Subject: Servo axis for our winders and press feeders

We build wire winders, press feeders and indexing tables, and we need an AC servo motor with its drive as our standard axis. We will take 4000 pairs a year. The machines run three shifts, and the motors sit among coolant spray and lint that clogs small openings.

The supply is three-phase, 380 V. We need 2.9 kW at 1500 rpm, which is 18.5 N m continuously, and 46 N m for short peaks. Belts and pinions pull on the middle of the shaft with 1470 N, and 490 N acts along it. The bearings should last 20 000 hours under that load.

Our machines are already drilled. The flange is 180 mm square, with a 114.3 mm h7 pilot 3.2 mm high and four 13.5 mm holes on a 200 mm circle. The shaft is 35 mm h6 and stands out 79 mm, with a 10 x 8 key and an M12 thread in its end. Behind the mounting face the motor has 210 mm. One fitter carries the pair, so 22 kg is the limit.

The motor must be IP65 and work from -20 to 50 C. The drive goes on the back panel of a cabinet at up to 55 C, in a bay 100 mm wide, 270 mm high and 235 mm deep, cables not counted. Fitters must not be able to touch live terminals, and must see when the drive is live.

The axis must know its angle at power-up, to at least 100 000 steps a turn. When a guard opens, torque must go off through two independent channels (IEC 61800-5-2). Then, or when the supply fails, the motor should stop from 1500 rpm within ten turns, with a load of five times its own inertia. It need not hold a load at rest.

We are aiming at 650 euro a pair. We expect a maker with its own presses, machining, grinding, winding and board assembly, and with the usual suppliers of castings, forgings, extrusions, sheet metal, mouldings, rubber, sintered parts, bearings and electronics.

---

**Torque inside 210 mm**

18.5 N m at 157 rad/s is the 2.9 kW asked for. A smaller motor at 4500 rpm behind a 3:1 gear would need only 6.2 N m, but the gear's backlash would lie between the angle sensor and the load. I drive the shaft directly, with a permanent-magnet rotor.

Lint rules out a fan on the motor, so the air gap has to work gently. With a 112 mm bore and a 55 mm stack, the shear is 18.5 / (2π x 0.056² x 0.055) = 17 kPa, a reasonable figure for still air. A 90 mm bore would give a lighter rotor, but at the same shear the stack grows to 55 x (112/90)² = 85 mm. The motor would then be 219 mm long, over the limit. The larger bore stays, and the motor ends 188.7 mm behind its mounting face.

Twelve teeth and ten poles put one coil on each tooth, and the bobbins reach at most 13 mm past each end of the stack. A one-piece stator would have to be needle-wound through its slot openings. Twelve loose segments would leave the bore's roundness to the assembly. I split the stator the other way: a star of teeth, joined at the bore by 0.8 mm webs, takes wound bobbins from outside, and a yoke is pressed over it. The coils can then be wound on a plain spindle, which serves the price. The webs leak some flux, and I accept that.

A phase has four coils of 12.4 m of 1.1 mm wire: 0.0172 x 49.6 / 0.95 = 0.9 ohm cold. I estimate 3 N m per ampere, so 6.2 A at rated torque. With the copper at 140 C the loss is 3 x 6.2² x 1.32 = 152 W. That temperature is itself an estimate for 50 C air, and it is why the bobbins are glass-filled PPS.

Cogging repeats every 360/60 = 6 degrees. The magnets lie in two rows 3 degrees apart, so the main ripple of one row opposes the other's. The rotor sheet's keyway sits 1.5 degrees off a pole, so turning half the sheets over gives the offset with one die.

**Aluminium round steel**

The housings come to about 3.3 kg in aluminium. In grey iron they would weigh 3.3 x 7.2/2.7 = 8.8 kg, which lifts the pair from an estimated 19 kg to 24.5 kg, over the limit.

The front shield, rear housing and cover have pockets, bosses and a connector tower, so they are die cast in A380 and machined only at seats, joints and small holes. The cover's fins stand upright when the connector is on top; laid level, they would lie across the rising air. The stator housing is a tube with ribs. Cast with 1 degree of draft over its 84 mm, it would need 1.5 mm more turned off at one end. I extrude it in 6063-T6, and four of its ribs carry the tie-screw holes.

The yoke is shrunk in with 0.25 mm. From 20 to 150 C aluminium outgrows steel by 11e-6 x 166 x 130 = 0.24 mm, so with both at 150 C hardly any grip is left. In service the steel runs hotter than the housing, which tightens the fit. At -20 C the hoop stress is at most 0.32/166 x 69 000 = 133 MPa, below the 170 MPa at which 6063-T6 yields; the fit's tolerance and the screw holes' notches are still to be worked in.

Four M8 tie screws clamp the tube between the castings, with 12 mm of thread in the rear lugs. At only 10 kN each and a friction of 0.1, the joints hold about 340 N m against the 46 N m peak.

**A shaft pulled sideways**

The 1470 N acts 65 mm in front of the front bearing's middle, and the bearings stand 104.5 mm apart. The rear one takes 1470 x 65/104.5 = 914 N and the front one 2384 N. The front one also takes 490 N axially, plus 120 N from the wave spring.

A 6208 in front, rated about 31 kN, would last about 21 000 hours, a margin of only 5 %. A 6308, rated about 41 kN, sees an equivalent load of 2.55 kN: (41/2.55)³ million turns, or about 46 000 hours at 1500 rpm. The rear 6206 exceeds 100 000 hours. The 6308 locates the shaft, with a retainer plate on its outer ring and a circlip on its inner. The 6206 floats against the spring as the shaft grows.

The shaft is 42CrMo4, turned and ground. Bending at the circlip groove is 1470 x 51.7 / 5177 = 15 MPa, or 60 MPa with a notch factor of 4; 42CrMo4 endures over 300 MPa. At 46 N m both keys stay under 20 MPa.

**Keeping coolant out**

A lip seal runs on a ground land in front. Three O-rings close the housing joints, each 1.5 mm cord in about 1.15 mm of room, and gaskets lie under both sockets. The 17-bit absolute encoder sits in its own well behind the rear bearing. Its socket stands on top of the rear housing, behind the power socket. On the rear cover its plug would go on from behind, where 210 - 188.7 = 21.3 mm is too little for it. A way with its own wall takes the encoder lead from the well up to the socket, so the cover's O-ring and the socket's gasket close the well. The die's top slide, which cores the way for the phase leads, cores this one too. The phase plug stands straight under the connector tower, so the phase leads are too short to reach the rotor.

**A drive for a 100 mm bay**

The rectified supply is 380 x 1.414 = 537 V. Peak torque needs about 15.5 A, a crest of 21.9 A, so I take a 1200 V, 25 A module with rectifier and brake chopper built in. Six 450 V capacitors, two in series, see 375 V each when braking lifts the link to 750 V.

An extruded heat sink would conduct better, but it would need separate pieces for panel mounting, fan, air duct, terminals and earth. One die casting does all of this and carries the power and control boards, and at 4000 a year that serves the price. A 60 mm fan at the bottom blows into a duct round the fins and the braking resistor; a hood turns the air of its board side into the duct too. A bent steel shield keeps the resistor's heat from the plastic shell.

The case is PC-ABS, moulded. A door, a comb and an insulated link cover the terminals. A lamp fed from both the link and the control supply shows through a light pipe when either is live.

Each stop channel frees one half of the gate signals. When either opens, or the supply fails, a relay drops and closes the windings through two 15 ohm resistors. These parts have still to be drawn on the power board.

**Putting it together**

The three kinds of motor sheet are stamped, 440 000 of each a year, and bonded. The wound stator drops into the housing at 160 C. The rotor goes into the front shield, and that unit into the stator. The phase plug is pushed in while the rear housing still stands off, and then the tie screws go in. Four cover screws give access to the encoder later.

The drive is built outward from its heat sink: resistor and shield, blower, power board, control board, shells and front. Four screws hold the left shell.

**Against the brief**

- Power and torque: 3 N m per ampere is an estimate, and leaves out saturation at the peak. The field has to be computed, then 18.5 and 46 N m tested, with the winding temperature.
- Shaft load and life: met on bearing fatigue, about 46 000 hours at the worse bearing against 20 000; grease life is to be tested.
- Flange and shaft: met to the sizes given, but for two. The cast bolt holes widen from 13.5 to 15.4 mm at the face; they must be cored smaller and drilled. The shaft is 35 mm for 73 of its 79 mm; the seal and its 40 mm land must move back unless the buyer's hubs clear the land.
- Length: met with the cables on. The motor takes 188.7 mm, and both plugs go on from above; the rear one, the encoder's, has its middle at 92 + 59.5 = 151.5 mm and its ring ends at about 151.5 + 16 = 167.5 mm.
- Mass: 19 kg estimated, to be weighed.
- IP65 and -20 to 50 C: to be tested.
- Drive in its bay: met, 88.1 x 245 x 210.3 mm with safety plug and earth screws, in 100 x 270 x 235 mm.
- 55 C in the cabinet: to be tested.
- Terminal guarding and live lamp: provided, to be tested.
- Angle: met, 131 072 steps against 100 000.
- Two-channel stop: socket drawn, gate buffers not in the model yet; to be assessed to the standard.
- Stopping within ten turns: I estimate fewer than six from 1500 rpm; to be tested.
- 650 euro: not costed. Spindle-wound coils, the extruded housing and the one-piece heat sink serve it.

Weak spots:

- The winding has no temperature sensor; the drive works its heat out from the current. If the heating test shows that too coarse, a coil needs a thermistor.
- Each capacitor string carries an estimated 2.6 A of ripple against 1.9 A listed at 85 C and 120 Hz, so it relies on cooler air and a higher frequency. Its life has to be worked out with the maker's factors, and capacitors with a higher ripple rating fitted if it falls short; the board has no room for a fourth string.
- The motor's two plugs stand 38 mm apart, and their rings, about 41 and 32 mm across, leave only 1.5 mm between them, so they are awkward to turn. If they can't be tightened, the encoder's must be a smaller size.
- Round the encoder socket the rear housing's top is 111 - 97.5 = 13.5 mm thick, against some 4 mm in its walls. Pores may form there, under the gasket and in the screw holes; the first castings are to be cut open and checked.
- The drive also blows out on its left, where the bay must leave its spare 12 mm; the buyer has yet to be asked.
- Each motor sheet has its own strip, although the rotor sheet would fit in the star's bore; that wastes steel.

design.py (build123d, millimetres) builds the pieces and their assembly, and ends with product, the parts list, where each made piece names the folder of its shop programs. Its other words: bodies: what moves as one, the first standing still; joins: how the copies of a body hold; joints: a tree, each at 0 in the pose drawn; after: joints that move first; holds_by: the pair that keeps a setting, or hand, or load; loose: taken away before the rest moves; cables: drawn only; order: each copy with the way it comes from, and how far; show: about six seconds of the product at work; stands: false if it is held, hung or bolted down; mounted: what a wall, door or bench holds; in_place: wound, tied or threaded where it sits; limbs: a latch, tab or flap that bends as part of its piece; yearly: how many are made in a year; spec: the ratings, loads, sizes and flows of such a product; drives: what moves each axis; tools: tool points with their payload. Part 1 of 3:

FILE: design.py
"""180 mm AC servo motor, 2.9 kW at 1500 rpm, with its 380 V drive."""
import functools
import math

from build123d import *


# ---------------------------------------------------------------- general
STOCK = 0.5  # machining stock on die castings
PILOT_PLAY = 0.08  # diametral play of a housing's spigot, taken off the spigot
SEAT_GRIP, SEAT_PLAY = 0.01, 0.02  # ball bearings sit on k5 seats in H7 bores
LEAD = 0.5  # lead-in chamfer
BOARD_T = 1.6
GASKET_T, GASKET_GAP = 1, 0.85  # free and squeezed
CORD, GROOVE_W, GROOVE_DEPTH = 1.5, 2.2, 1.15  # O-rings and their grooves
PITCH = {3: 0.5, 4: 0.7, 8: 1.25, 12: 1.75}
CLEAR = {3: 3.4, 4: 4.5, 8: 9}
PLUGS = {"lead": (2, 2.5, 7), "fan": (3, 2.5, 7), "resistor": (2, 7.62, 8), "phase": (3, 7.62, 8), "encoder": (7, 1.25, 6)}  # poles, pitch and height of the socket
PLUG_OUT, HEAVY_PLUG_HOLE = 3, 1.7
TAPS = {"earth": 8.5, "cover": 10, "wing": 7, "power socket": 7.5, "encoder socket": 5.5, "post": 7.5, "module": 8.5, "resistor": 7, "strip": 7}  # depths of thread
BASE = (Align.CENTER, Align.CENTER, Align.MIN)
TOP = (Align.CENTER, Align.CENTER, Align.MAX)

# ---------------------------------------------------------------- motor: z runs back from the mounting face, y is up
FLANGE, FLANGE_T, FLANGE_CLIP, FLANGE_CORNER = 180, 18, 17, 10
BOLT_CIRCLE, BOLT_HOLE = 200, 13.5  # standard 180 mm servo flange
FLANGE_WEB, FLANGE_WALL, BOLT_BOSS = 5, 3.3, 20.5
PILOT_D, PILOT_H = 114.3, 3.2  # standard 180 mm servo flange, h7
RELIEF_R, RELIEF_DEPTH = (61.5, 78), 0.8
HUB_R, RECESS_R, RECESS_Z, RECESS_BLEND = 34, 51.5, 9.5, 1.5
PAD_W, PAD_Z = 20, 6.5
PIN_HOLE_AT, PIN_HOLE_D, PIN_HOLE_DEPTH = (-85, 63), 4, 3
TIE_AT, TIE_D, TIE_L, TIE_SEAT, TIE_NOTCH = (46, 81), 8, 95, 11, 19
TIE_SINK = 2
TIE_WASHER, LUG_WASHER = (14.8, 8.8, 2), (7.6, 4.4, 0.9)  # DIN 127 B
SEAL_D, SEAL_W, SEAL_Z = 62, 7, -2.7
SEAL_DIMPLES, SEAL_DIMPLE_R, SEAL_DIMPLE = 24, 28.6, (2, 4.5, 0.4)
SEAL_LAND_D, SEAL_GRIP = 39.95, 0.2  # the bearing passes the land without scoring it; the rubber case is oversize
FRONT_BEARING, FRONT_BEARING_Z = (40, 90, 23), 14  # 6308
REAR_BEARING, REAR_BEARING_Z = (30, 62, 16), 122  # 6206
BOSS_END = FRONT_BEARING_Z + FRONT_BEARING[2] - 0.2  # the retainer bears on the outer ring
RETAINER_D, RETAINER_BORE, RETAINER_T, RETAINER_R = 113, 80, 2.5, 50.5
RETAINER_TAP = 10
FRONT_SPIGOT_D, FRONT_SPIGOT_END, FRONT_GROOVE_Z = 164, 25, 20
WAVE = (61.6, 52.3, 0.7, 2.8)  # wave spring: outside, inside, sheet, working height (4.3 free)

HOUSING_D, HOUSING_END, HOUSING_RAW_BORE = 177, 92, 162
RIB_W = 18
REAR_SPIGOT_D, REAR_SPIGOT_L, REAR_GROOVE_Z = 172, 10, 4
REAR_SWELL = 0.2  # the shrunk-in stator widens this spigot so much

RING_D, RING_L, RING_WEB = 179, 14, 4  # the rear housing's flange ring, its lugs and the webs between them; its z runs from its joint face
REAR_D, REAR_L = (173, 165), 76
BLOCK_W, BLOCK_TOP, BLOCK_DRAFT = 45, 101, 0.7
TOWER_W, TOWER_TOP, TOWER_L = 43.5, 111, 43  # the block's upper part, which carries both receptacles; the power receptacle takes this much of its length
BULKHEAD_Z, BULKHEAD_T = 44, 4
REAR_BOSS_Z, ENCODER_SEAT, SHAFT_WAY = 29, 52.5, 26
SPRING_FLOOR = REAR_BEARING_Z + REAR_BEARING[2] + WAVE[3] - HOUSING_END
WELL_D, WELL_DEPTH = 116, 7  # encoder well
LEAD_WAY, LEAD_WAY_FLOOR, SOCKET_BOSS = 36, 90, 6
ENCODER_WAY, ENCODER_WAY_END, ENCODER_WAY_W = (10.2, 8), 54, 26.5  # radii at mouth and foot, the height where it ends in the well, and the width of the wall round it
EARTH_AT, EARTH_Z, EARTH_ANGLE, LUG_T = (-55, 10), 39, 75, 0.8  # the lug points to the lead way
COVER_T, COVER_SPIGOT_L, COVER_GROOVE_Z, COVER_SCREW_R = 3.2, 6, -4, 71
MOTOR_L = 188.7
FIN_D, FIN_T, FIN_PITCH, FINS = 163, 3, 12, 13
POWER_SOCKET = dict(flange=41.3, holes=31.75, thick=3.2, barrel=34.9, high=18, back=31, deep=9)  # MIL-DTL-5015 shell 22
SIGNAL_SOCKET = dict(flange=32.5, holes=24.6, thick=2.5, barrel=22.2, high=14, back=19, deep=8)  # MIL-DTL-5015 shell 16S
SIGNAL_SOCKET_Z, POWER_PIN = 59.5, 6.3
CAP_D, CAP_Z, CAP_H = 41, 2.6, 18
ENCODER_D, ENCODER_H, ENCODER_HUB, ENCODER_LEAD_Z = 46, 20.5, 16, 153
WING_R, WING_W, WING_T, WING_FOOT, WING_LIFT = 34, 9, 0.4, 30, 1  # only the wing's feet lie on the seat, so the encoder follows the shaft

SHEET_T, SHEETS, STACK_Z = 0.5, 110, 46
STACK = SHEET_T * SHEETS
STACK_END = STACK_Z + STACK
STATOR_D, STATOR_BORE = 166, 112
STATOR_SHRINK = 0.25  # the aluminium housing grips the steel up to 150 C
NOTCH = (4, 1)  # it clocks the yoke on the stacking and shrinking mandrels
# The stator is a star of teeth, which takes the wound bobbins from outside, and a yoke pressed over it
TEETH, TOOTH_W, TIP_R, TIP_SHOULDER, YOKE_R = 12, 14, 58.5, 1.5, 73.1
TOOTH_KEY, TOOTH_PLAY, STAR_GRIP = 1.5, 0.04, 0.05  # each tooth's end stands in a notch of the yoke
BRIDGE = (3, 0.8)  # width and depth of the webs that join the teeth and close the slots
BOBBIN_R, BOBBIN_PLAY, BOBBIN_DRAFT = (TIP_R, YOKE_R - 0.1), 0.05, 0.6
BOBBIN_END_PLAY = 0.25  # at each end of the stack, whose length is true to half a sheet
CHEEK_T, CHEEK_H, CHEEK_BLEND, TUBE_W, SADDLE_H = (0.8, 1), (11, 13), 0.5, 16, 1.8  # cheeks at their edge and middle, and over the stack's end
COIL_R, COIL_BUILD = (BOBBIN_R[0] + CHEEK_T[1], BOBBIN_R[1] - CHEEK_T[1]), (7.4, 9)  # 72 turns in layers of ten give 3 N m an ampere
SEPARATOR_T, SEPARATOR_R = 0.5, (57, 75.5)
WIRE_D, WIRE_AT, WIRE_HOLE = 1.1, (67.5, 7), 1.4
STAR_BOARD_D, STAR_BOARD_Z = (161, 114), STACK_END + CHEEK_H[1]
PHASE_PLUG_R, PHASE_PLUG_ANGLE = 61, 90  # under the lead way, so that the leads are too short to reach the rotor

POLES, SKEW, CORE_D, CORE_RIB = 10, 3, 100, (2.4, 0.8)
CORE_HOLE_R, CORE_HOLE_D = 38.5, 8
MAGNET_T, MAGNET_EDGE, MAGNET_SPAN, BAND_T = 4.8, 1.7, 33, 0.4
BALANCE_D, BALANCE_T, BALANCE_HUB, BALANCE_L, BALANCE_BORE = 104, 3, 60, 8, 48

SHAFT_D, SHAFT_OUT, SHAFT_USABLE = 35, 79, 73  # standard 180 mm servo shaft, h6
KEY, KEY_DEPTH, KEY_ANGLE = (10, 8, 63), 5, 17  # DIN 6885
CORE_KEY, CORE_KEY_PLAY, CORE_SEAT = (12, 8, 50), 0.04, 50  # DIN 6885
KEY_GRIP, CORE_GRIP, BALANCE_GRIP = 0.03, 0.05, 0.09  # keyways are P9; core and balance rings are pressed on
END_TAP, END_TAP_DEPTH = 12, 25
CIRCLIP = (37.5, 1.75, 1.85)  # DIN 471 40: groove, ring, groove width
ENCODER_PIN_D, ENCODER_PIN_Z, SHAFT_END, ENCODER_TAP_DEPTH = 9, 144, 158, 11
SLEEVE_D, SLEEVE_L, SLEEVE_END, SLEEVE_RIM, SLEEVE_HOLE, SLEEVE_DRAFT = 42, 74.5, 2, 54, 14, 1
SLEEVE_RIB_R, SLEEVE_RIB_L, SLEEVE_GRIP = (1.5, 1.25), 25, 0.2  # three ribs are crushed on the shaft's end, and hold with 20 N

# ---------------------------------------------------------------- drive: x across, y back from the front, z up
DRIVE_AT = (-170.5, 11, 0)
WIDTH, HEIGHT, DEPTH = 88, 235, 205
SIDE, MIDDLE = WIDTH / 2, HEIGHT / 2
WALL, SEAM, FRONT_D, BACK_T = 2.2, 0.15, 13, 4.6
SHUT_OFF = 3.5  # lean of the edges along which a mould's halves shut on each other
SHELL_Y = (FRONT_D + SEAM, DEPTH - BACK_T - SEAM)
SPINE_X, SPINE_W, SPINE_T, PLATE_T = -17, 8, 2.3, 5
PLATE_X = (SPINE_X - PLATE_T / 2, SPINE_X + PLATE_T / 2)
RAMP_X, RAMP_Y, RAMP_DROP = 34, 147, 13.5
PANEL_X, PANEL_Z, PANEL_HOLE_D, BACK_CORNER = (-39, 39), 5.5, 5.5, 2  # four M5 screws, so far from the back plate's ends
SINK_FIN_Y, SINK_FIN_PITCH, SINK_FINS, SINK_FIN_Z, SINK_FIN_H, SINK_FIN_T = 108, 7.4, 11, (58, 214), 21, 2.8
DUCT_Y, DUCT_Z = 56, (36, 228)  # a wall and two shelves shut the fan's air in round the fins and the resistor
EARTH_TAB, EARTH_TAB_AT, EARTH_FACE, EARTH_PITCH = (19, 10), (-21.5, 10), -0.5, 10  # the tab stands proud, so that ring lugs lie flat
FAN, FAN_T, FAN_PITCH, FAN_AT = 60, 25, 50, (-10, 132, 33)  # outlet face
FAN_SCREWS, HOOD_SCREWS = [[(FAN_AT[0] + way * FAN_PITCH / 2, y) for y in (FAN_AT[1] - FAN_PITCH / 2, FAN_AT[1] + FAN_PITCH / 2)] for way in (-1, 1)]
FAN_LUG, FAN_WINDOW = (9, 10), (40, 22)
HOOD_T, HOOD_KNEE, HOOD_END, HOOD_BOSS, HOOD_BLEED = 1.5, (7, 7.3), 5, (8.4, 9), (6, 30)  # from the fan's outlet; the slot leaves some air to the boards
MODULE, MODULE_AT, MODULE_X, MODULE_HOLES, MODULE_ROWS = (34, 85, 5.7), (142, 125), -12, 78, 19
MODULE_SCREWS = [(MODULE_AT[0], MODULE_AT[1] + s * MODULE_HOLES / 2) for s in (-1, 1)]
MODULE_PAD = (26, 90)  # narrower than the module, which keeps 6 mm between its leads and earth
MODULE_LEADS = ((11, 7.6, ()), (24, 3, (2, 5, 8)))  # power and control leads: places, pitch, and the places left empty between the phases
RESISTOR, RESISTOR_AT, RESISTOR_HOLES, RESISTOR_FOOT, RESISTOR_LIFT = (40, 140, 12), (82, 118), 128, (13, 2), 3  # it stands off the plate on two bosses
RESISTOR_SCREWS = [(RESISTOR_AT[0], RESISTOR_AT[1] + s * RESISTOR_HOLES / 2) for s in (-1, 1)]
RESISTOR_X = PLATE_X[0] - RESISTOR_LIFT
SHIELD_T, SHIELD_W, SHIELD_LEG_W, SHIELD_GAP = 0.6, 44, 12, (1.5, 3)  # air at the resistor's ends and over it
SHELL_SCREWS, SHELL_POST_X = [(y, z) for y in (46, 192) for z in (28, HEIGHT - 28)], -39
STANDOFFS, STANDOFF_L = [(44, 109.5), (44, 197), (184, 76), (184, 158)], 35
BOARD_SCREWS = [(84, 40), (184, 43), (60, 223), (184, 223.5)]
POWER_BOARD, HOOD_NOTCH = ((16, 36), (197, 228)), (64, 7)  # y and z of its corners; its top face is x = 0
CONTROL_BOARD = [(8, 70), (197, 70), (197, 165), (80, 165), (80, 229), (14, 229), (14, 197), (8, 197)]
LEAD_HOLE_AT, LEAD_HOLE_D = (70, 207), 13  # for the resistor's leads
GROMMET = dict(hole=16, panel=2, bore=11, flange=19, lip=2)
FAN_PLUG_AT, THERMOSTAT_PLUG_AT, RESISTOR_PLUG_AT = (173, 41), (54, 207), (70, 190)
PANEL_PLUG_AT, PANEL_PLUG_Y, PANEL_PINS = (STANDOFF_L - 2.3, 202.3), 14, 4  # the display board plugs straight into the control board's edge
CAPACITOR, CAPACITOR_PITCH = (30, 35), 10
CAPACITORS = [(y + 32 * k, z) for y, z in ((116, 184), (100, 212)) for k in range(3)]  # three in each half of the link
LIVE_GAP = 7  # from their cans to the control board's copper
MODULE_LEAD_HOLE, PIN_HOLE, LAMP_HOLE, PIN_OUT = 2.4, 2, 0.9, 1.5  # in the power board
STRIP_AT, STRIP_PITCH, STRIP_Y, STRIP_X, STRIP_EAR = (26, 115), 11, (4, 33), -35, 11
STRIP_POLES = "L1C L2C L1 L2 L3 P D C N U V W".split()  # from the top: control supply, mains, link and brake, motor
STRIP_L = len(STRIP_POLES) * STRIP_PITCH + 3
STRIP_SCREWS = [(STRIP_AT[0], STRIP_AT[1] + s * (STRIP_L + STRIP_EAR) / 2) for s in (-1, 1)]
WIRE_NOTCH = 7  # in the comb that guards the terminals from the side
STACKER_AT, STACKER_PINS = (191, 124), 17
SHEET_FILM = 0.25
TOOLING_HOLES = [(88, 14), (180, 14), (92, 222), (170, 222)]  # they hold the casting on the mill
LATCH_Y, LATCH_W, LATCH_BARB = 74, 5, 0.85
BARB = {1: 1.2, -1: 0.8}  # the right shell is only latched, so the hooks reach deeper into it
VENT, VENT_PITCH, VENT_Y = (8, 2.2), 5, (24, 194)
VENT_ROWS = {1: (-6, 4.5, 15, 27.5), -1: (-27.5, -37.5)}
LOUVRE_L, LOUVRE_Y, LOUVRE_Z = 14, (62, 142), 221  # in the left wall, over the fins
GROOVES, GROOVE_PITCH, GROOVE_CORNER = 6, (8, 1.7), (188, 215)
HOOK_Z, HOOK_W, HOOK_Y = {1: (56.5, HEIGHT - 56.5), -1: (25, 199)}, 12, 16
PORT_X, CONTROL_PORT, CONTROL_PORT_Z = 29, (11, 55), 170
ENCODER_PORT, ENCODER_LATCHES, ENCODER_PORT_Z = (15, 9), (21, 5), 102.5
BLANKS = [(125.5, 29), (88, 14)]  # knock-outs: height of the middle, length
STO_Y, STO_PORT, STO_H = 39, (11, 29), 10
LAMP_AT = (-36, 213)
LAMP_Y, LAMP_PITCH, PIPE_D, PIPE_BEND, PIPE_Y, PIPE_END_X = 20, 2.54, 3, 6, (1, 12), -8  # the live lamp sits on the power board, and a light pipe leads to the front
DOOR_X, DOOR_Z = -12.5, (41.5, 188)
CATCH_X, CATCH_T, CATCH_TAPER, CATCH_BEAD, KEEPER_H = (17.5, 25.5), 1.5, 3, 0.75, 10  # the door's two catches, from its hinge
FLAP_X, FLAP_Z, FLAP_NOTCH, FLAP_TAB = (2.5, 41.6), 201, 6.2, (9, 11.5, 1.2)  # the finger tab's height at its tip and its root, and its thickness
FLAP_MOUTH = (FLAP_X[0] - 0.2, FLAP_X[1] + 0.2)  # the sides of the flap's opening lean, so it is wider at the face
SNAP_X, SNAP_T, SNAP_BEAD, SNAP_KEEPER = (24, 28.5), 1.1, 0.55, 5.4  # the flap's catch, and how far its keeper reaches behind the wall
KNUCKLE, TRUNNION, BEZEL_T = 2.2, 2.2, 1.8  # hinges of door and flap
DOOR_AXIS, FLAP_AXIS = -SIDE + 2.6, HEIGHT - WALL - KNUCKLE - 0.3
USB_AT, USB_PORT = (14, 202), (12, 5)
DISPLAY_Y, DISPLAY_AT, DISPLAY = 10, (22.5, 220.5), (32, 10, 7.5)  # it stands in the bezel's window and locates it
KEY_PITCH, BUTTON_D, BUTTON_OUT, SWITCH_H = 7, 4, 0.8, 2.1
KEYS = [(7.5 + KEY_PITCH * k, 210) for k in range(5)]
KEYPAD_T, KEYPAD_Z = 1, DISPLAY_Y - WALL - BEZEL_T  # the mat lies against the bezel's back
DISPLAY_SCREWS = [(-5, 226), (-5, 192), (18.5, 192)]
DISPLAY_BOARD = [(-9, 188), (22.5, 188), (22.5, 198), (41, 198), (41, 230), (-9, 230)]
LABEL, LABEL_AT, LABEL_T = (60, 87), (79, 118.5), 0.1
STICKER, STICKER_AT = (14, 21), (21, 177)


# ---------------------------------------------------------------- helpers
def polar(radius, degrees):
    return radius * math.cos(math.radians(degrees)), radius * math.sin(math.radians(degrees))


def turned(point, degrees):
    (x, y), (cos, sin) = point, polar(1, degrees)
    return x * cos - y * sin, x * sin + y * cos


def row(count, pitch):
    return [(k - (count - 1) / 2) * pitch for k in range(count)]


def quartered(x, y):
    return [(x, y), (-y, x), (-x, -y), (y, -x)]


def slope(length, degrees):
    return length * math.tan(math.radians(degrees))


def half_section(*points):
    """A face in the XZ plane, from (radius, z) points."""
    return Face(Wire.make_polygon([(r, 0, z) for r, z in points]))


def span(x, y, z):
    """A block between three pairs of coordinates."""
    (x0, x1), (y0, y1), (z0, z1) = sorted(x), sorted(y), sorted(z)
    return Solid.make_box(x1 - x0, y1 - y0, z1 - z0, Plane((x0, y0, z0)))


def drafted(x, y, z, degrees):
    """The same block at its first y, and narrower by a draft toward its second."""
    (x0, x1), (z0, z1) = sorted(x), sorted(z)
    ends = zip(y, (0, slope(abs(y[1] - y[0]), degrees)))
    return Solid.make_loft([Wire.make_polygon([(x0 + less, at, z0 + less), (x1 - less, at, z0 + less), (x1 - less, at, z1 - less), (x0 + less, at, z1 - less)]) for at, less in ends], ruled=True)


def about(middle, size):
    return middle - size / 2, middle + size / 2


def tap_drill(d):
    return {3: 2.5, 4: 3.3, 8: 6.8, 12: 10.2}[d]


def drill_depth(d, depth):
    return depth + 3 * PITCH[d]


def tapped(d, depth):
    """A blind tapped hole from z = 0 down: thread, three pitches of drilled hole, drill point."""
    core, end = tap_drill(d) / 2, drill_depth(d, depth)
    return Solid.revolve(half_section((0, 1), (d / 2, 1), (d / 2, -depth), (core, -depth), (core, -end), (0, -end - slope(core, 20))), 360, Axis.Z)


def facing(at, way):
    """A place on a face that looks that way."""
    return Plane(at, z_dir=way).location


def gland(d, z):
    """The section of an O-ring groove in a spigot of diameter d."""
    return half_section((d / 2 - GROOVE_DEPTH, z), (d / 2 + 1, z), (d / 2 + 1, z + GROOVE_W), (d / 2 - GROOVE_DEPTH, z + GROOVE_W))


TIES = quartered(*TIE_AT)
BOLTS = [polar(BOLT_CIRCLE / 2, 45 + 90 * k) for k in range(4)]
RETAINER_SCREWS = [polar(RETAINER_R, 30 + 120 * k) for k in range(3)]
COVER_SCREWS = [polar(COVER_SCREW_R, 45 + 90 * k) for k in range(4)]
WING_SCREWS = [(-WING_R, 0), (WING_R, 0)]
POWER_SCREWS = quartered(POWER_SOCKET["holes"] / 2, POWER_SOCKET["holes"] / 2)
SIGNAL_SCREWS = quartered(SIGNAL_SOCKET["holes"] / 2, SIGNAL_SOCKET["holes"] / 2)
ENCODER_INLET = Plane.YZ.location * Pos(0, ENCODER_LEAD_Z - HOUSING_END - ENCODER_SEAT, ENCODER_D / 2 - 1.8)  # the encoder's own socket
EARTH_SCREWS = [(EARTH_TAB_AT[0] + s * EARTH_PITCH / 2, EARTH_TAB_AT[1]) for s in (-1, 1)]


# ---------------------------------------------------------------- motor: shield, housings, cover
def flange_outline():
    with BuildSketch() as flange:
        Rectangle(FLANGE, FLANGE)
        chamfer(flange.vertices(), FLANGE_CLIP)
        fillet(flange.vertices(), FLANGE_CORNER)
    return flange.sketch


def flange_pockets():
    """They core the flange out from behind, round the spigot and the bosses of bolts and tie screws."""
    back, deep = FLANGE_T + STOCK, FLANGE_T + STOCK - FLANGE_WEB
    with BuildPart() as pockets:
        with BuildSketch(Plane.XY.offset(back)):
            Rectangle(FLANGE - 2 * FLANGE_WALL, FLANGE - 2 * FLANGE_WALL)
            Rectangle(BOLT_CIRCLE + 17, BOLT_CIRCLE + 17, rotation=45, mode=Mode.INTERSECT)
        extrude(amount=-deep, taper=2)
        with Locations((0, 0, back)):
            Cone(FRONT_SPIGOT_D / 2 + 1.3, FRONT_SPIGOT_D / 2 + 0.8, deep, align=TOP, mode=Mode.SUBTRACT)
        with Locations(*[(x, y, back) for x, y in BOLTS]):
            Cone(BOLT_BOSS / 2 + 0.5, BOLT_BOSS / 2, deep, align=TOP, mode=Mode.SUBTRACT)
        with BuildSketch(Plane.XY.offset(back)):
            with PolarLocations(0, 4):
                with Locations((TIE_AT[0], TIE_AT[1] + TIE_NOTCH / 2)):
                    SlotCenterToCenter(TIE_NOTCH, TIE_NOTCH + 4, rotation=90)
                with Locations(TIE_AT):
                    Rectangle(TIE_NOTCH, TIE_NOTCH + 4, math.degrees(math.atan2(*TIE_AT[::-1])), (Align.MAX, Align.CENTER))
            with PolarLocations(BOLT_CIRCLE / 2, 4, 45):  # the bolt bosses run into the corners, which leaves no thin blades in the die
                Rectangle(BOLT_BOSS, BOLT_BOSS + 0.2, align=(Align.MIN, Align.CENTER))
        extrude(amount=-deep, taper=-2, mode=Mode.SUBTRACT)
    return pockets.part


@functools.cache
def front_shield_casting():
    face, back, end = -STOCK, FLANGE_T + STOCK, BOSS_END + STOCK
    bore, seat, spigot = FRONT_BEARING[1] / 2, FRONT_BEARING_Z + STOCK, FRONT_SPIGOT_D / 2
    seal, seal_floor, web = SEAL_D / 2, SEAL_Z + SEAL_W - STOCK, FLANGE_WEB
    section = half_section(
        (seal - 0.3, -PILOT_H), (HUB_R, -PILOT_H), (HUB_R + 1.5, RECESS_Z), (RECESS_R - 1.5, RECESS_Z), (RECESS_R, -PILOT_H),  # hub and recess
        (PILOT_D / 2 + 0.4, -PILOT_H), (PILOT_D / 2 + 0.7, face), (RELIEF_R[0] - 0.1, face), (RELIEF_R[0] + 0.2, RELIEF_DEPTH),  # pilot
        (RELIEF_R[1] - 0.2, RELIEF_DEPTH), (RELIEF_R[1] + 0.1, face), (spigot + 0.7, face), (spigot + 0.7, back),
        (spigot + 0.4, FRONT_SPIGOT_END), (spigot - 3.5, FRONT_SPIGOT_END), (spigot - 4.5, web),  # spigot
        (RECESS_R + 4, web), (RECESS_R + 3.3, seat - 2), (bore + 6, seat), (bore + 5.2, end), (bore - 0.3, end), (bore - 0.8, seat),  # bearing boss
        (bore - 4.5, seat), (bore - 4.7, seat - 1.5), (seal - 1.2, seat - 1.5), (seal - 1.8, seal_floor), (seal - 0.8, seal_floor))
    with BuildPart() as casting:
        extrude(Pos(0, 0, back) * flange_outline(), amount=face - back, taper=1.2)
        Cylinder(spigot - 1, 3 * FLANGE_T, mode=Mode.SUBTRACT)
        add(flange_pockets(), mode=Mode.SUBTRACT)
        revolve(section.fillet_2d(RECESS_BLEND, section.vertices().filter_by_position(Axis.Z, RECESS_Z, RECESS_Z)), Axis.Z)
        with BuildSketch(Plane.XY.offset(RECESS_Z + 1)):  # pads across the recess
            with PolarLocations((HUB_R + RECESS_R) / 2 + 0.5, 3, 90):
                Rectangle(RECESS_R - HUB_R + 2, PAD_W)
            Circle(RECESS_R + 1, mode=Mode.INTERSECT)
        extrude(amount=PAD_Z - RECESS_Z - 1, taper=3)
        with Locations(*[(x, y, RECESS_Z + 1) for x, y in RETAINER_SCREWS]):  # screw lobes
            Cone(4.3, 4, end - RECESS_Z - 1, align=BASE)
        with BuildSketch(Plane.XY.offset(web)):  # ribs
            with PolarLocations((RECESS_R + spigot) / 2, 6):
                Rectangle(spigot - RECESS_R - 4, 4)
        extrude(amount=FRONT_BEARING_Z - web - 1.6, taper=2)
        with BuildSketch(Plane.XY.offset(TIE_SEAT)):  # notches for the tie screws
            with PolarLocations(0, 4):
                with Locations((TIE_AT[0], TIE_AT[1] + TIE_NOTCH / 2)):
                    SlotCenterToCenter(TIE_NOTCH, TIE_NOTCH, rotation=90)
        extrude(amount=face - TIE_SEAT - 1, taper=-3, mode=Mode.SUBTRACT)
        with Locations(*[(x, y, TIE_SEAT) for x, y in TIES]):
            Cone(CLEAR[TIE_D] / 2 + 0.4, CLEAR[TIE_D] / 2, back - TIE_SEAT, align=BASE, mode=Mode.SUBTRACT)
        with Locations(*[(x, y, face) for x, y in BOLTS]):
            Cone(BOLT_HOLE / 2 + 1, BOLT_HOLE / 2, back - face, align=BASE, mode=Mode.SUBTRACT)
    return casting.part


def make_front_shield():
    pilot, spigot, seal, bore, far = PILOT_D / 2 - 0.01, (FRONT_SPIGOT_D - PILOT_PLAY) / 2, SEAL_D / 2, (FRONT_BEARING[1] + SEAT_PLAY) / 2, FLANGE
    with BuildPart() as shield:
        add(front_shield_casting())
        revolve(half_section((pilot - LEAD - 1, -PILOT_H - 1), (pilot, LEAD - PILOT_H), (pilot, 0), (far, 0), (far, -PILOT_H - 1)), Axis.Z, mode=Mode.SUBTRACT)  # mounting face and pilot
        revolve(half_section((0, -PILOT_H), (seal + 1.5, -PILOT_H), (seal, 0.9 - PILOT_H), (seal, SEAL_Z + SEAL_W), (0, SEAL_Z + SEAL_W)), Axis.Z, mode=Mode.SUBTRACT)  # seal bore
        revolve(half_section((spigot - LEAD, FRONT_SPIGOT_END), (spigot, FRONT_SPIGOT_END - LEAD), (spigot, FLANGE_T), (far, FLANGE_T), (far, FRONT_SPIGOT_END)), Axis.Z, mode=Mode.SUBTRACT)  # spigot
        revolve(gland(FRONT_SPIGOT_D, FRONT_GROOVE_Z), Axis.Z, mode=Mode.SUBTRACT)
        revolve(half_section((0, FRONT_BEARING_Z), (bore, FRONT_BEARING_Z), (bore, BOSS_END - LEAD), (bore + LEAD, BOSS_END), (far, BOSS_END), (far, BOSS_END + 1), (0, BOSS_END + 1)), Axis.Z, mode=Mode.SUBTRACT)  # bearing seat
        with Locations(*[(x, y, BOSS_END) for x, y in RETAINER_SCREWS]):
            add(tapped(4, RETAINER_TAP), mode=Mode.SUBTRACT)
        with Locations(facing((*PIN_HOLE_AT, 0), (0, 0, -1))):
            Cylinder(PIN_HOLE_D / 2, PIN_HOLE_DEPTH, align=TOP, mode=Mode.SUBTRACT)
    return shield.part


def housing_profile():
    with BuildSketch() as profile:
        Circle(HOUSING_D / 2)
        with GridLocations(2 * TIE_AT[0], 1, 2, 1):
            Rectangle(RIB_W, FLANGE)
        with GridLocations(1, 2 * TIE_AT[0], 1, 2):
            Rectangle(FLANGE, RIB_W)
        fillet(profile.vertices(), 1)
        Circle(HOUSING_RAW_BORE / 2, mode=Mode.SUBTRACT)
        with Locations(*TIES):
            Circle(CLEAR[TIE_D] / 2, mode=Mode.SUBTRACT)
    return profile.sketch


def make_stator_housing():
    joint, step = HOUSING_END - FLANGE_T, STACK_Z - FLANGE_T
    end, front, bore, spigot = joint + REAR_SPIGOT_L, FRONT_SPIGOT_D / 2, STATOR_D / 2, (REAR_SPIGOT_D - PILOT_PLAY - REAR_SWELL) / 2
    with BuildPart() as housing:
        extrude(housing_profile(), amount=end)
        revolve(half_section((0, 0), (front + LEAD, 0), (front, 2 * LEAD), (front, step), (bore, step), (bore, end - LEAD), (bore + LEAD, end), (0, end)), Axis.Z, mode=Mode.SUBTRACT)  # stator seat
        revolve(half_section((spigot - LEAD, end), (spigot, end - LEAD), (spigot, joint), (FLANGE, joint), (FLANGE, end)), Axis.Z, mode=Mode.SUBTRACT)  # spigot
        revolve(gland(REAR_SPIGOT_D - REAR_SWELL / 2, joint + REAR_GROOVE_Z), Axis.Z, mode=Mode.SUBTRACT)
    return housing.part


def stator_room():
    """The rear housing's room in front of the bulkhead, as cast."""
    register, bore, floor = REAR_SPIGOT_D / 2, REAR_BEARING[1] / 2, SPRING_FLOOR - STOCK
    with BuildPart() as room:
        revolve(half_section(
            (0, -STOCK), (register - 0.3, -STOCK), (register - 0.7, REAR_SPIGOT_L), (register - 2.8, REAR_SPIGOT_L), (register - 4.8, BULKHEAD_Z), (bore + 5.6, BULKHEAD_Z), (bore + 4.8, REAR_BOSS_Z),
            (bore - 0.3, REAR_BOSS_Z), (bore - 0.9, floor), (SHAFT_WAY / 2 + 0.4, floor), (SHAFT_WAY / 2, ENCODER_SEAT + STOCK), (0, ENCODER_SEAT + STOCK)), Axis.Z)
        with Locations((*EARTH_AT, EARTH_Z)):
            Cone(4.6, 5, BULKHEAD_Z - EARTH_Z, align=BASE, mode=Mode.SUBTRACT)
    return room.part


def rib_core():
    """The long rib is cored from the front too."""
    with BuildPart() as core:
        with BuildSketch(Plane.XY.offset(-STOCK)) as section:
            with Locations((-TIE_AT[0], FLANGE / 2 - 3.2)):
                Rectangle(RIB_W - 6, RIB_W, align=(Align.CENTER, Align.MAX))
            Circle(REAR_SPIGOT_D / 2 + 2, mode=Mode.SUBTRACT)
            fillet(section.vertices(), 2)
        extrude(amount=BULKHEAD_Z, dir=(0, 0, 1), taper=1.2)
    return core.part


def lead_way():
    """The way for the phase leads down through the tower; its lower part passes behind the register."""
    top, deep = Plane((0, TOWER_TOP + STOCK, TOWER_L / 2), (1, 0, 0), (0, -1, 0)), TOWER_TOP + STOCK - LEAD_WAY_FLOOR
    with BuildPart() as way:
        with BuildSketch(top) as mouth:
            Rectangle(LEAD_WAY, LEAD_WAY)
            with GridLocations(POWER_SOCKET["holes"] + SOCKET_BOSS, POWER_SOCKET["holes"] + SOCKET_BOSS, 2, 2):  # a screw boss in each corner
                RectangleRounded(2 * SOCKET_BOSS, 2 * SOCKET_BOSS, SOCKET_BOSS / 2, mode=Mode.SUBTRACT)
            fillet([corner for corner in mouth.vertices() if max(abs(corner.X), abs(corner.Y)) > LEAD_WAY / 2 - 0.1], 1.5)
        extrude(amount=deep + 12, taper=1.2)
        revolve(half_section((0, 0), (LEAD_WAY_FLOOR, 0), (LEAD_WAY_FLOOR, REAR_SPIGOT_L + 2.5), (LEAD_WAY_FLOOR - 15, REAR_SPIGOT_L + 3.3), (0, REAR_SPIGOT_L + 3.3)), Axis.Z, mode=Mode.SUBTRACT)  # the register's wall
        with Locations(*[top.location * Pos(x, z) for x, z in POWER_SCREWS]):  # cored, to be drilled and tapped
            Cone(1.2, 1.05, TAPS["power socket"], align=BASE)
    return way.part


def connector_block(foot):
    """A block along the top of the barrel; its upper part is the tower, whose sides lean in."""
    shoulder, top = BLOCK_TOP + slope(REAR_L + STOCK, BLOCK_DRAFT), TOWER_TOP + STOCK
    half = [(BLOCK_W / 2, foot), (BLOCK_W / 2, shoulder), (TOWER_W / 2, top + 1)]
    with BuildPart() as block:
        with BuildSketch(Plane.XY.offset(-STOCK)):
            Polygon(*half, *[(-x, y) for x, y in half[::-1]], align=None)
        extrude(amount=REAR_L + 2 * STOCK, taper=BLOCK_DRAFT)
        split(bisect_by=Plane.XZ.offset(-top), keep=Keep.TOP)
    return block.part


@functools.cache
def rear_housing_casting():
    face, end, well, back = -STOCK, REAR_L + STOCK, WELL_D / 2, BULKHEAD_Z + BULKHEAD_T
    foot = 60  # lugs and blocks start inside the barrel
    with BuildPart() as coring:  # round the encoder well and up into block and rib
        revolve(half_section((well + 4.6, back), (REAR_D[1] / 2 - 3.5, back), (REAR_D[1] / 2 - 3, end), (well + 3.6, end)), Axis.Z)
        with BuildSketch(Plane.XY.offset(end)):
            with Locations((0, BLOCK_TOP - 3.5)):
                RectangleRounded(BLOCK_W - 9, 28, 2, align=(Align.CENTER, Align.MAX))
            with Locations((-TIE_AT[0], FLANGE / 2 - 4)):
                RectangleRounded(RIB_W - 8, 30, 2, align=(Align.CENTER, Align.MAX))
        extrude(amount=back + 0.5 - end, taper=2)
        with BuildSketch(Plane.XY.offset(back)):  # screw bosses on ribs, and the wall round the encoder way
            with PolarLocations(COVER_SCREW_R, 4, 45):
                Rectangle(2 * (COVER_SCREW_R - well), 4.5)
            with Locations((0, well)):
                Rectangle(ENCODER_WAY_W, TOWER_TOP - well, align=(Align.CENTER, Align.MIN))
        extrude(amount=end - back, taper=1.5, mode=Mode.SUBTRACT)
        with Locations(*[(x, y, back) for x, y in COVER_SCREWS]):
            Cone(4.7, 4, end - back, align=BASE, mode=Mode.SUBTRACT)
    with BuildPart() as casting:
        revolve(half_section((0, face), (RING_D / 2, face), (RING_D / 2 - 0.3, RING_L), (REAR_D[0] / 2, RING_L + 1), (REAR_D[1] / 2, end), (0, end)), Axis.Z)
        with BuildSketch(Plane.XY.offset(face)):  # lugs
            with PolarLocations(0, 4):
                with Locations((TIE_AT[0], (foot + FLANGE / 2) / 2)):
                    RectangleRounded(RIB_W, FLANGE / 2 - foot, 1.5)
        extrude(amount=RING_L - face, taper=1.5)
        with BuildSketch(Plane.XY.offset(face)):  # webs
            with PolarLocations(0, 2, 0, 180):
                RectangleRounded(RING_D - 1, 2 * TIE_AT[0], 3)
        extrude(amount=RING_WEB - face, taper=2)
        with BuildSketch(Plane.XY.offset(face)):  # long rib
            with Locations((-TIE_AT[0], (foot + FLANGE / 2) / 2)):
                RectangleRounded(RIB_W, FLANGE / 2 - foot, 1.5)
        extrude(amount=end - face, taper=0.6)
        add(connector_block(foot))
        add(stator_room(), mode=Mode.SUBTRACT)
        add(lead_way(), mode=Mode.SUBTRACT)
        add(coring.part, mode=Mode.SUBTRACT)
        revolve(half_section((0, ENCODER_SEAT + STOCK), (WING_R + 4.5, ENCODER_SEAT + STOCK), (WING_R + 5, back), (well - 1.4, back), (well - 0.3, end), (0, end)), Axis.Z, mode=Mode.SUBTRACT)  # encoder well
        add(rib_core(), mode=Mode.SUBTRACT)
        with Locations(facing((0, TOWER_TOP + STOCK, SIGNAL_SOCKET_Z), (0, 1, 0))):  # encoder way, from the top down into the well
            Cone(ENCODER_WAY[1], ENCODER_WAY[0], TOWER_TOP + STOCK - ENCODER_WAY_END, align=TOP, mode=Mode.SUBTRACT)
        with Locations(*[(x, y, face) for x, y in TIES]):  # cored, to be drilled and tapped
            Cone(3.1, 2.7, RING_L - face, align=BASE, mode=Mode.SUBTRACT)
        with Locations(*[(x, y, RING_L) for x, y in TIES]):  # the threads run out in cast countersinks
            Cone(TIE_D / 2 + LEAD - TIE_SINK, TIE_D / 2 + LEAD, TIE_SINK, align=TOP, mode=Mode.SUBTRACT)
        with Locations((*EARTH_AT, back)):  # metal behind the earth screw
            Cone(4.6, 4.2, 5, align=BASE)
    return casting.part


def make_rear_housing():
    register, bore, well, far = REAR_SPIGOT_D / 2, (REAR_BEARING[1] + SEAT_PLAY) / 2, WELL_D / 2, FLANGE
    with BuildPart() as housing:
        add(rear_housing_casting())
        revolve(half_section((0, -1), (far, -1), (far, 0), (register + LEAD, 0), (register, 2 * LEAD), (register, REAR_SPIGOT_L + STOCK), (0, REAR_SPIGOT_L + STOCK)), Axis.Z, mode=Mode.SUBTRACT)  # joint face and register
        revolve(half_section((0, REAR_BOSS_Z), (bore + LEAD, REAR_BOSS_Z), (bore, REAR_BOSS_Z + LEAD), (bore, SPRING_FLOOR), (0, SPRING_FLOOR)), Axis.Z, mode=Mode.SUBTRACT)  # bearing seat
        revolve(half_section((0, ENCODER_SEAT), (WING_R + 6, ENCODER_SEAT), (WING_R + 6, REAR_L - WELL_DEPTH), (well, REAR_L - WELL_DEPTH), (well, REAR_L - 2 * LEAD), (well + LEAD, REAR_L), (far, REAR_L), (far, REAR_L + 1), (0, REAR_L + 1)), Axis.Z, mode=Mode.SUBTRACT)  # encoder seat and cover seat
        split(bisect_by=Plane.XZ.offset(-TOWER_TOP), keep=Keep.TOP)
        with Locations(*TIES):
            Cylinder(TIE_D / 2, RING_L, align=BASE, mode=Mode.SUBTRACT)
        with Locations(*[(x, y, REAR_L) for x, y in COVER_SCREWS]):
            add(tapped(4, TAPS["cover"]), mode=Mode.SUBTRACT)
        with Locations(*[(x, y, ENCODER_SEAT) for x, y in WING_SCREWS]):
            add(tapped(3, TAPS["wing"]), mode=Mode.SUBTRACT)
        with Locations(facing((*EARTH_AT, EARTH_Z), (0, 0, -1))):
            add(tapped(4, TAPS["earth"]), mode=Mode.SUBTRACT)
        with Locations(*[facing((x, TOWER_TOP, TOWER_L / 2 + z), (0, 1, 0)) for x, z in POWER_SCREWS]):
            add(tapped(3, TAPS["power socket"]), mode=Mode.SUBTRACT)
        with Locations(*[facing((x, TOWER_TOP, SIGNAL_SOCKET_Z + z), (0, 1, 0)) for x, z in SIGNAL_SCREWS]):
            add(tapped(3, TAPS["encoder socket"]), mode=Mode.SUBTRACT)
    return housing.part


@functools.cache
def rear_cover_casting():
    spigot, tip, screw = WELL_D / 2, MOTOR_L - HOUSING_END - REAR_L, COVER_SCREWS[0][0]
    with BuildPart() as fins:
        with BuildSketch(Plane.XY.offset(COVER_T)):
            for x in row(FINS, FIN_PITCH):  # upright; those in line with the screws stop short of them
                half = screw - 6 if abs(abs(x) - screw) < FIN_PITCH / 2 else math.sqrt((FIN_D / 2) ** 2 - (abs(x) + FIN_T / 2) ** 2)
                with Locations((x, 0)):
                    Rectangle(FIN_T, 2 * half)
        extrude(amount=tip - COVER_T, taper=1.5)
    with BuildPart() as casting:
        with BuildSketch(Plane.XY.offset(-STOCK)):
            Circle(REAR_D[1] / 2)
            Rectangle(BLOCK_W - 1.8, BLOCK_TOP, align=(Align.CENTER, Align.MIN))
            with Locations((-TIE_AT[0], 0)):
                Rectangle(RIB_W - 1.6, FLANGE / 2 - 0.8, align=(Align.CENTER, Align.MIN))
        extrude(amount=COVER_T + STOCK, taper=3)
        add(fins.part)
        revolve(half_section((spigot + 0.7, -STOCK), (spigot + 0.4, -COVER_SPIGOT_L), (spigot - 3.8, -COVER_SPIGOT_L), (spigot - 4.2, -STOCK)), Axis.Z)  # spigot
    return casting.part


def make_rear_cover():
    spigot = (WELL_D - PILOT_PLAY) / 2
    with BuildPart() as cover:
        add(rear_cover_casting())
        revolve(half_section((spigot - LEAD, -COVER_SPIGOT_L), (spigot, LEAD - COVER_SPIGOT_L), (spigot, 0), (FLANGE, 0), (FLANGE, -COVER_SPIGOT_L)), Axis.Z, mode=Mode.SUBTRACT)
        revolve(gland(WELL_D, COVER_GROOVE_Z), Axis.Z, mode=Mode.SUBTRACT)
        with Locations(*COVER_SCREWS):
            Cylinder(CLEAR[4] / 2, COVER_T, align=BASE, mode=Mode.SUBTRACT)
    return cover.part


def make_bearing_retainer():
    with BuildPart() as retainer:
        with BuildSketch():
            Circle(RETAINER_D / 2)
            Circle(RETAINER_BORE / 2, mode=Mode.SUBTRACT)
            with Locations(*RETAINER_SCREWS):
                Circle(CLEAR[4] / 2, mode=Mode.SUBTRACT)
        extrude(amount=RETAINER_T)
    return retainer.part


# ---------------------------------------------------------------- motor: stator
HALF_PITCH = 180 / TEETH
PHASE_PINS = [turned((PHASE_PLUG_R, aside), PHASE_PLUG_ANGLE) for aside in row(*PLUGS["phase"][:2])]


def make_stator_lamination():
    """The yoke."""
    with BuildPart() as lamination:
        with BuildSketch():
            Circle((STATOR_D + STATOR_SHRINK) / 2)
            RegularPolygon(YOKE_R, TEETH, major_radius=False, rotation=HALF_PITCH, mode=Mode.SUBTRACT)
            with PolarLocations(YOKE_R, TEETH):
                Rectangle(2 * TOOTH_KEY, TOOTH_W + TOOTH_PLAY, mode=Mode.SUBTRACT)
            with Locations((0, -STATOR_D / 2)):
                Rectangle(NOTCH[0], 2 * NOTCH[1], mode=Mode.SUBTRACT)
        extrude(amount=SHEET_T)
    return lamination.part


def make_star_lamination():
    end, side, web = YOKE_R + TOOTH_KEY + STAR_GRIP / 2, TOOTH_W / 2, STATOR_BORE / 2 + BRIDGE[1]
    half = [(end, side), (TIP_R, side), (TIP_R, side + TIP_SHOULDER), turned((web, -BRIDGE[0] / 2), HALF_PITCH), polar(web, HALF_PITCH)]
    with BuildPart() as lamination:
        with BuildSketch():
            with PolarLocations(0, TEETH):
                Polygon((0, 0), *[(x, -y) for x, y in half[::-1]], *half, align=None)
            Circle(STATOR_BORE / 2, mode=Mode.SUBTRACT)
        extrude(amount=SHEET_T)
    return lamination.part


def crowned(wide, long, corner):
    """An outline in the YZ plane whose ends fall away from y = 0, as draft for the mould's two slides."""
    fall = slope(wide / 2, BOBBIN_DRAFT)
    with BuildSketch(Plane.YZ) as outline:
        Polygon((0, -long / 2), (wide / 2, fall - long / 2), (wide / 2, long / 2 - fall), (0, long / 2), (-wide / 2, long / 2 - fall), (-wide / 2, fall - long / 2), align=None)
        fillet([vertex for vertex in outline.vertices() if abs(vertex.X) > 1], corner)
    return outline.sketch


def bobbin_tunnel():
    """The room for the tooth."""
    with BuildPart() as tunnel:
        with BuildSketch(Plane.YZ.offset(BOBBIN_R[0])):
            Rectangle(TOOTH_W + 2 * BOBBIN_PLAY, STACK + 2 * BOBBIN_END_PLAY)
        extrude(amount=BOBBIN_R[1] - BOBBIN_R[0], taper=-BOBBIN_DRAFT)
    return tunnel.part


def make_bobbin():
    """It lines the slot on three sides; the edges of its cheeks lie on the phase separators."""
    edge = lambda x: slope(x, HALF_PITCH) - SEPARATOR_T / 2 / polar(1, HALF_PITCH)[0]
    with BuildPart() as bobbin:
        extrude(Pos(BOBBIN_R[0], 0) * crowned(TUBE_W, STACK + 2 * SADDLE_H, 1.5), amount=BOBBIN_R[1] - BOBBIN_R[0], dir=(1, 0, 0))
        for back, way, high in zip(BOBBIN_R, (1, -1), CHEEK_H):
            rim, middle = (back + way * thick for thick in CHEEK_T)
            with BuildPart():
                with BuildSketch():
                    Polygon(*[(back, edge(back)), (back, -edge(back)), (rim, -edge(rim)), (middle, 0), (rim, edge(rim))][::way], align=None)
                extrude(amount=STACK, both=True)
                extrude(crowned(2 * edge(back + 1), STACK + 2 * high, 3), amount=STATOR_D, dir=(1, 0, 0), mode=Mode.INTERSECT)
        split(bisect_by=Plane.XZ, keep=Keep.BOTTOM)
        roots = bobbin.edges().filter_by_position(Axis.Y, 1, TUBE_W / 2 + 0.1).filter_by_position(Axis.Z, -STACK / 2 - SADDLE_H, STACK / 2 + SADDLE_H)
        fillet(roots.filter_by(Axis.X, reverse=True), CHEEK_BLEND)
        mirror(about=Plane.XZ)
        add(bobbin_tunnel(), mode=Mode.SUBTRACT)
    return bobbin.part


def make_coil():
    long = STACK + 2 * SADDLE_H
    with BuildPart() as coil:
        for radius, build in zip(COIL_R, COIL_BUILD):
            with BuildSketch(Plane.YZ.offset(radius)):
                RectangleRounded(TUBE_W + 2 * build, long + 2 * build, build + 1.4)
        loft()
        with BuildSketch(Plane.YZ):
            RectangleRounded(TUBE_W, long, 1.4)
        extrude(amount=YOKE_R, mode=Mode.SUBTRACT)
        chamfer([edge for end in coil.faces().filter_by(Axis.X) for edge in end.inner_wires()[0].edges()], CHEEK_BLEND)
        with Locations(*[(WIRE_AT[0], s * WIRE_AT[1], long / 2 + 1) for s in (-1, 1)]):  # start and finish, up through the board
            Cylinder(WIRE_D / 2, CHEEK_H[1] - SADDLE_H + BOARD_T, align=BASE)
    return coil.part


def make_phase_separator():
    with BuildPart() as separator:
        add(span(SEPARATOR_R, about(0, SEPARATOR_T), about(0, STACK + 2 * CHEEK_H[0] + 2)))
    return separator.part


def make_connection_board():
    with BuildPart() as board:
        with BuildSketch():
            Circle(STAR_BOARD_D[0] / 2)
            Circle(STAR_BOARD_D[1] / 2, mode=Mode.SUBTRACT)
            with PolarLocations(WIRE_AT[0], TEETH):
                with GridLocations(1, 2 * WIRE_AT[1], 1, 2):
                    Circle(WIRE_HOLE / 2, mode=Mode.SUBTRACT)
            with Locations(*PHASE_PINS):
                Circle(HEAVY_PLUG_HOLE / 2, mode=Mode.SUBTRACT)
        extrude(amount=BOARD_T)
    return board.part


# ---------------------------------------------------------------- motor: rotor
FRONT_SHOULDER = FRONT_BEARING_Z + FRONT_BEARING[2]
SEAL_LAND_Z, CIRCLIP_Z = SHAFT_USABLE - SHAFT_OUT, FRONT_BEARING_Z - CIRCLIP[2]
SHAFT_STEPS = [  # diameter, and the z where it ends
    (SHAFT_D - 0.01, SEAL_LAND_Z), (FRONT_BEARING[0] + SEAT_GRIP, FRONT_SHOULDER), (BALANCE_BORE + BALANCE_GRIP, STACK_Z), (CORE_SEAT + CORE_GRIP, STACK_END),
    (BALANCE_BORE + BALANCE_GRIP, STACK_END + BALANCE_L + 1), (38, REAR_BEARING_Z), (REAR_BEARING[0] + SEAT_GRIP, REAR_BEARING_Z + REAR_BEARING[2] + 1), (20, ENCODER_PIN_Z), (ENCODER_PIN_D - 0.01, SHAFT_END)]
KEYWAYS = [  # width, length, z of the middle, height of the floor
    (KEY[0] - KEY_GRIP, KEY[2] + KEY[0], (KEY[2] - KEY[0]) / 2 - SHAFT_OUT, SHAFT_D / 2 - KEY_DEPTH), (CORE_KEY[0] - KEY_GRIP, CORE_KEY[2], STACK_Z + STACK / 2, CORE_SEAT / 2 - KEY_DEPTH)]

def shaft_outline():
    """Radius and z from the drive end to the encoder end, each step with its lead-in."""
    points, start = [], -SHAFT_OUT
    for k, (d, end) in enumerate(SHAFT_STEPS):
        r, rises, falls = d / 2, k == 0 or d > SHAFT_STEPS[k - 1][0], k == len(SHAFT_STEPS) - 1 or d > SHAFT_STEPS[k + 1][0]
        nose = (1.6, 2.5) if k == 1 else (0.3, 0.3) if k == 3 else (LEAD, LEAD)  # a long one for the seal's lip
        points += [(r - nose[0], start), (r, start + nose[1])] if rises else [(r, start)]
        points += [(r, end - 0.3), (r - 0.3, end)] if falls else [(r, end)]
        start = end
    return points


def make_shaft():
    with BuildPart() as shaft:
        revolve(half_section((0, -SHAFT_OUT), *shaft_outline(), (0, SHAFT_END)), Axis.Z)
        revolve(half_section((CIRCLIP[0] / 2, CIRCLIP_Z), (SEAL_LAND_D / 2, CIRCLIP_Z), (SEAL_LAND_D / 2, SEAL_LAND_Z), (SHAFT_D, SEAL_LAND_Z),
                             (SHAFT_D, FRONT_BEARING_Z), (CIRCLIP[0] / 2, FRONT_BEARING_Z)), Axis.Z, mode=Mode.SUBTRACT)  # seal land and circlip groove
        for wide, long, middle, floor in KEYWAYS:
            with BuildSketch(Plane((0, floor, middle), (0, 0, 1), (0, 1, 0))):
                SlotOverall(long, wide)
            extrude(amount=2 * KEY_DEPTH, mode=Mode.SUBTRACT)
        with Locations(facing((0, 0, -SHAFT_OUT), (0, 0, -1))):
            add(tapped(END_TAP, END_TAP_DEPTH), mode=Mode.SUBTRACT)
            Cone(END_TAP / 2, END_TAP / 2 + LEAD, LEAD, align=TOP, mode=Mode.SUBTRACT)
        with Locations((0, 0, SHAFT_END)):
            add(tapped(4, ENCODER_TAP_DEPTH), mode=Mode.SUBTRACT)
    return shaft.part


def make_rotor_lamination():
    first_pole = 90 + SKEW / 2  # off the keyway, so that sheets turned over give the second row's offset
    with BuildPart() as lamination:
        with BuildSketch():
            Circle(CORE_D / 2)
            with PolarLocations(CORE_D / 2, POLES, first_pole + 180 / POLES):
                Rectangle(2 * CORE_RIB[1], CORE_RIB[0])
            Circle(CORE_SEAT / 2, mode=Mode.SUBTRACT)
            Rectangle(CORE_KEY[0] + CORE_KEY_PLAY, CORE_SEAT / 2 - KEY_DEPTH + CORE_KEY[1] + 0.3, align=(Align.CENTER, Align.MIN), mode=Mode.SUBTRACT)
            with PolarLocations(CORE_HOLE_R, POLES, first_pole):
                Circle(CORE_HOLE_D / 2, mode=Mode.SUBTRACT)
        extrude(amount=SHEET_T)
    return lamination.part


def make_magnet():
    seat, half = CORE_D / 2, MAGNET_SPAN / 2
    with BuildPart() as magnet:
        with BuildSketch():
            with BuildLine():
                ThreePointArc(polar(seat, -half), (seat, 0), polar(seat, half))
                Line(polar(seat, half), polar(seat + MAGNET_EDGE, half))
                ThreePointArc(polar(seat + MAGNET_EDGE, half), (seat + MAGNET_T, 0), polar(seat + MAGNET_EDGE, -half))
                Line(polar(seat + MAGNET_EDGE, -half), polar(seat, -half))
            make_face()
        extrude(amount=STACK / 2 - 0.1, dir=(0, 0, 1))
    return magnet.part


def ring(outer, inner, high):
    with BuildPart() as part:
        with BuildSketch():
            Circle(outer / 2)
            Circle(inner / 2, mode=Mode.SUBTRACT)
        extrude(amount=high)
    return part.part


def make_magnet_band():
    return ring(CORE_D + 2 * (MAGNET_T + BAND_T), CORE_D + 2 * MAGNET_T, STACK - 1)


def make_balance_ring():
    bore, hub, rim = BALANCE_BORE / 2, BALANCE_HUB / 2, BALANCE_D / 2
    with BuildPart() as balance:
        revolve(half_section((bore + LEAD, 0), (rim, 0), (rim, BALANCE_T - LEAD), (rim - LEAD, BALANCE_T), (hub, BALANCE_T), (hub, BALANCE_L - LEAD), (hub - LEAD, BALANCE_L),
                             (bore + LEAD, BALANCE_L), (bore, BALANCE_L - LEAD), (bore, LEAD)), Axis.Z)
    return balance.part


def sleeve_room():
    """The room for shaft and key."""
    bore, long = SHAFT_D / 2 + 0.15, SLEEVE_L - SLEEVE_END
    with BuildPart() as room:
        with Locations((0, 0, SLEEVE_END)):
            Cone(bore, bore + slope(long, SLEEVE_DRAFT), long, align=BASE)
        with BuildSketch(Plane.XY.offset(SLEEVE_END)):
            Rectangle(KEY[0] + 0.4, SHAFT_D / 2 - KEY_DEPTH + KEY[1] + 1, align=(Align.CENTER, Align.MIN))
        extrude(amount=long, taper=-SLEEVE_DRAFT)
        with Locations(*[(*polar(SHAFT_D / 2 - SLEEVE_GRIP + SLEEVE_RIB_R[0], 30 + 120 * k), SLEEVE_END) for k in range(3)]):
            Cone(*SLEEVE_RIB_R, SLEEVE_RIB_L, align=BASE, mode=Mode.SUBTRACT)
        Cone(SLEEVE_HOLE / 2, SLEEVE_HOLE / 2 + 0.15, SLEEVE_END, align=BASE)
    return room.part


def make_shaft_sleeve():
    with BuildPart() as sleeve:
        Cone(SLEEVE_D / 2, SLEEVE_D / 2 + slope(SLEEVE_L, SLEEVE_DRAFT), SLEEVE_L, align=BASE)
        with BuildSketch():
            Rectangle(KEY[0] + 5, SLEEVE_D / 2 + 3.5, align=(Align.CENTER, Align.MIN))
        extrude(amount=SLEEVE_L, taper=-SLEEVE_DRAFT)
        with Locations((0, 0, SLEEVE_L)):
            Cone(SLEEVE_RIM / 2, SLEEVE_RIM / 2 + 0.05, SLEEVE_END, align=TOP)
        add(sleeve_room(), mode=Mode.SUBTRACT)
    return sleeve.part


# ---------------------------------------------------------------- motor: bought parts
def make_bearing_ring(size, outer):
    """One ring of a sealed ball bearing; balls and seals go with the outer one."""
    bore, rim, wide = size[0] / 2, size[1] / 2, size[2]
    ball = 0.3 * (rim - bore)
    land, lip = bore + ball, rim - 0.8 * ball
    with BuildPart() as part:
        if outer:
            revolve(half_section((land + 0.05, 0.8), (lip, 0.8), (lip, 0), (rim - 1, 0), (rim, 1), (rim, wide - 1), (rim - 1, wide), (lip, wide), (lip, wide - 0.8), (land + 0.05, wide - 0.8)), Axis.Z)
        else:
            revolve(half_section((bore + 0.6, 0), (land, 0), (land, wide), (bore + 0.6, wide), (bore, wide - 0.6), (bore, 0.6)), Axis.Z)
        with Locations((0, 0, wide / 2)):  # the balls' track, and its raceway
            Torus((bore + rim) / 2, ball - 0.04 * outer, mode=Mode.ADD if outer else Mode.SUBTRACT)
    return part.part


def make_shaft_seal():
    r, room, w = SEAL_LAND_D / 2, (SEAL_D + SEAL_GRIP - SEAL_LAND_D) / 2, SEAL_W  # its lips are drawn as they ride on the land
    case = [(0.93, 0), (1, 0.1), (1, 0.9), (0.93, 1), (0.76, 1), (0.72, 0.95), (0.72, 0.28)]
    lips = [(0.3, 0.28), (0.25, 0.42), (0.4, 0.6), (0.36, 0.88), (0.3, 0.95), (0.23, 0.95), (0, 0.72), (0.205, 0.28), (0.2, 0.18), (0, 0.1), (0, 0.04), (0.22, 0)]
    with BuildPart() as seal:
        revolve(half_section(*[(r + a * room, b * w) for a, b in case], *[(r + a * w, b * w) for a, b in lips]), Axis.Z)
        with PolarLocations(SEAL_DIMPLE_R, SEAL_DIMPLES):
            Box(*SEAL_DIMPLE, align=BASE, mode=Mode.SUBTRACT)
    return seal.part


def make_o_ring(seat):
    with BuildPart() as o_ring:
        Torus(seat / 2 - GROOVE_DEPTH / 2, CORD / 2)
    return o_ring.part


def make_wave_spring():
    outer, inner, sheet, high = WAVE
    crest = (high - sheet) / 2
    edges = [Edge.make_spline([(*polar(d / 2, a), crest + polar(crest, 3 * a)[0]) for a in range(0, 360, 10)], periodic=True) for d in (inner, outer)]
    with BuildPart() as spring:
        extrude(Face.make_surface_from_curves(*edges), amount=sheet, dir=(0, 0, 1))
    return spring.part


def make_circlip():
    inner, lug, gap = CIRCLIP[0] / 2, 6, 5.6
    with BuildPart() as clip:
        with BuildSketch():
            with Locations((0, 0.9)):
                Circle(inner + 3.5)
            Rectangle(gap + 10, inner + lug, align=(Align.CENTER, Align.MAX))
            Circle(inner + lug, mode=Mode.INTERSECT)
            Circle(inner, mode=Mode.SUBTRACT)
            Rectangle(gap, inner + 2 * lug, align=(Align.CENTER, Align.MAX), mode=Mode.SUBTRACT)
            with Locations((-5.3, -21.6), (5.3, -21.6)):
                Circle(1.25, mode=Mode.SUBTRACT)
        extrude(amount=CIRCLIP[1])
    return clip.part


def make_key(size, square_end=False):
    wide, high, long = size
    with BuildPart() as key:
        with BuildSketch():
            SlotOverall(long, wide)
            if square_end:
                Rectangle(long / 2, wide, align=(Align.MAX, Align.CENTER))
        extrude(amount=high)
        chamfer(key.faces().sort_by(Axis.Z)[0].edges() + key.faces().sort_by(Axis.Z)[-1].edges(), LEAD)
    return key.part


def socket_flange(size):
    with BuildSketch() as flange:
        RectangleRounded(size["flange"], size["flange"], 3)
        with GridLocations(size["holes"], size["holes"], 2, 2):
            Circle(CLEAR[3] / 2, mode=Mode.SUBTRACT)
    return flange.sketch
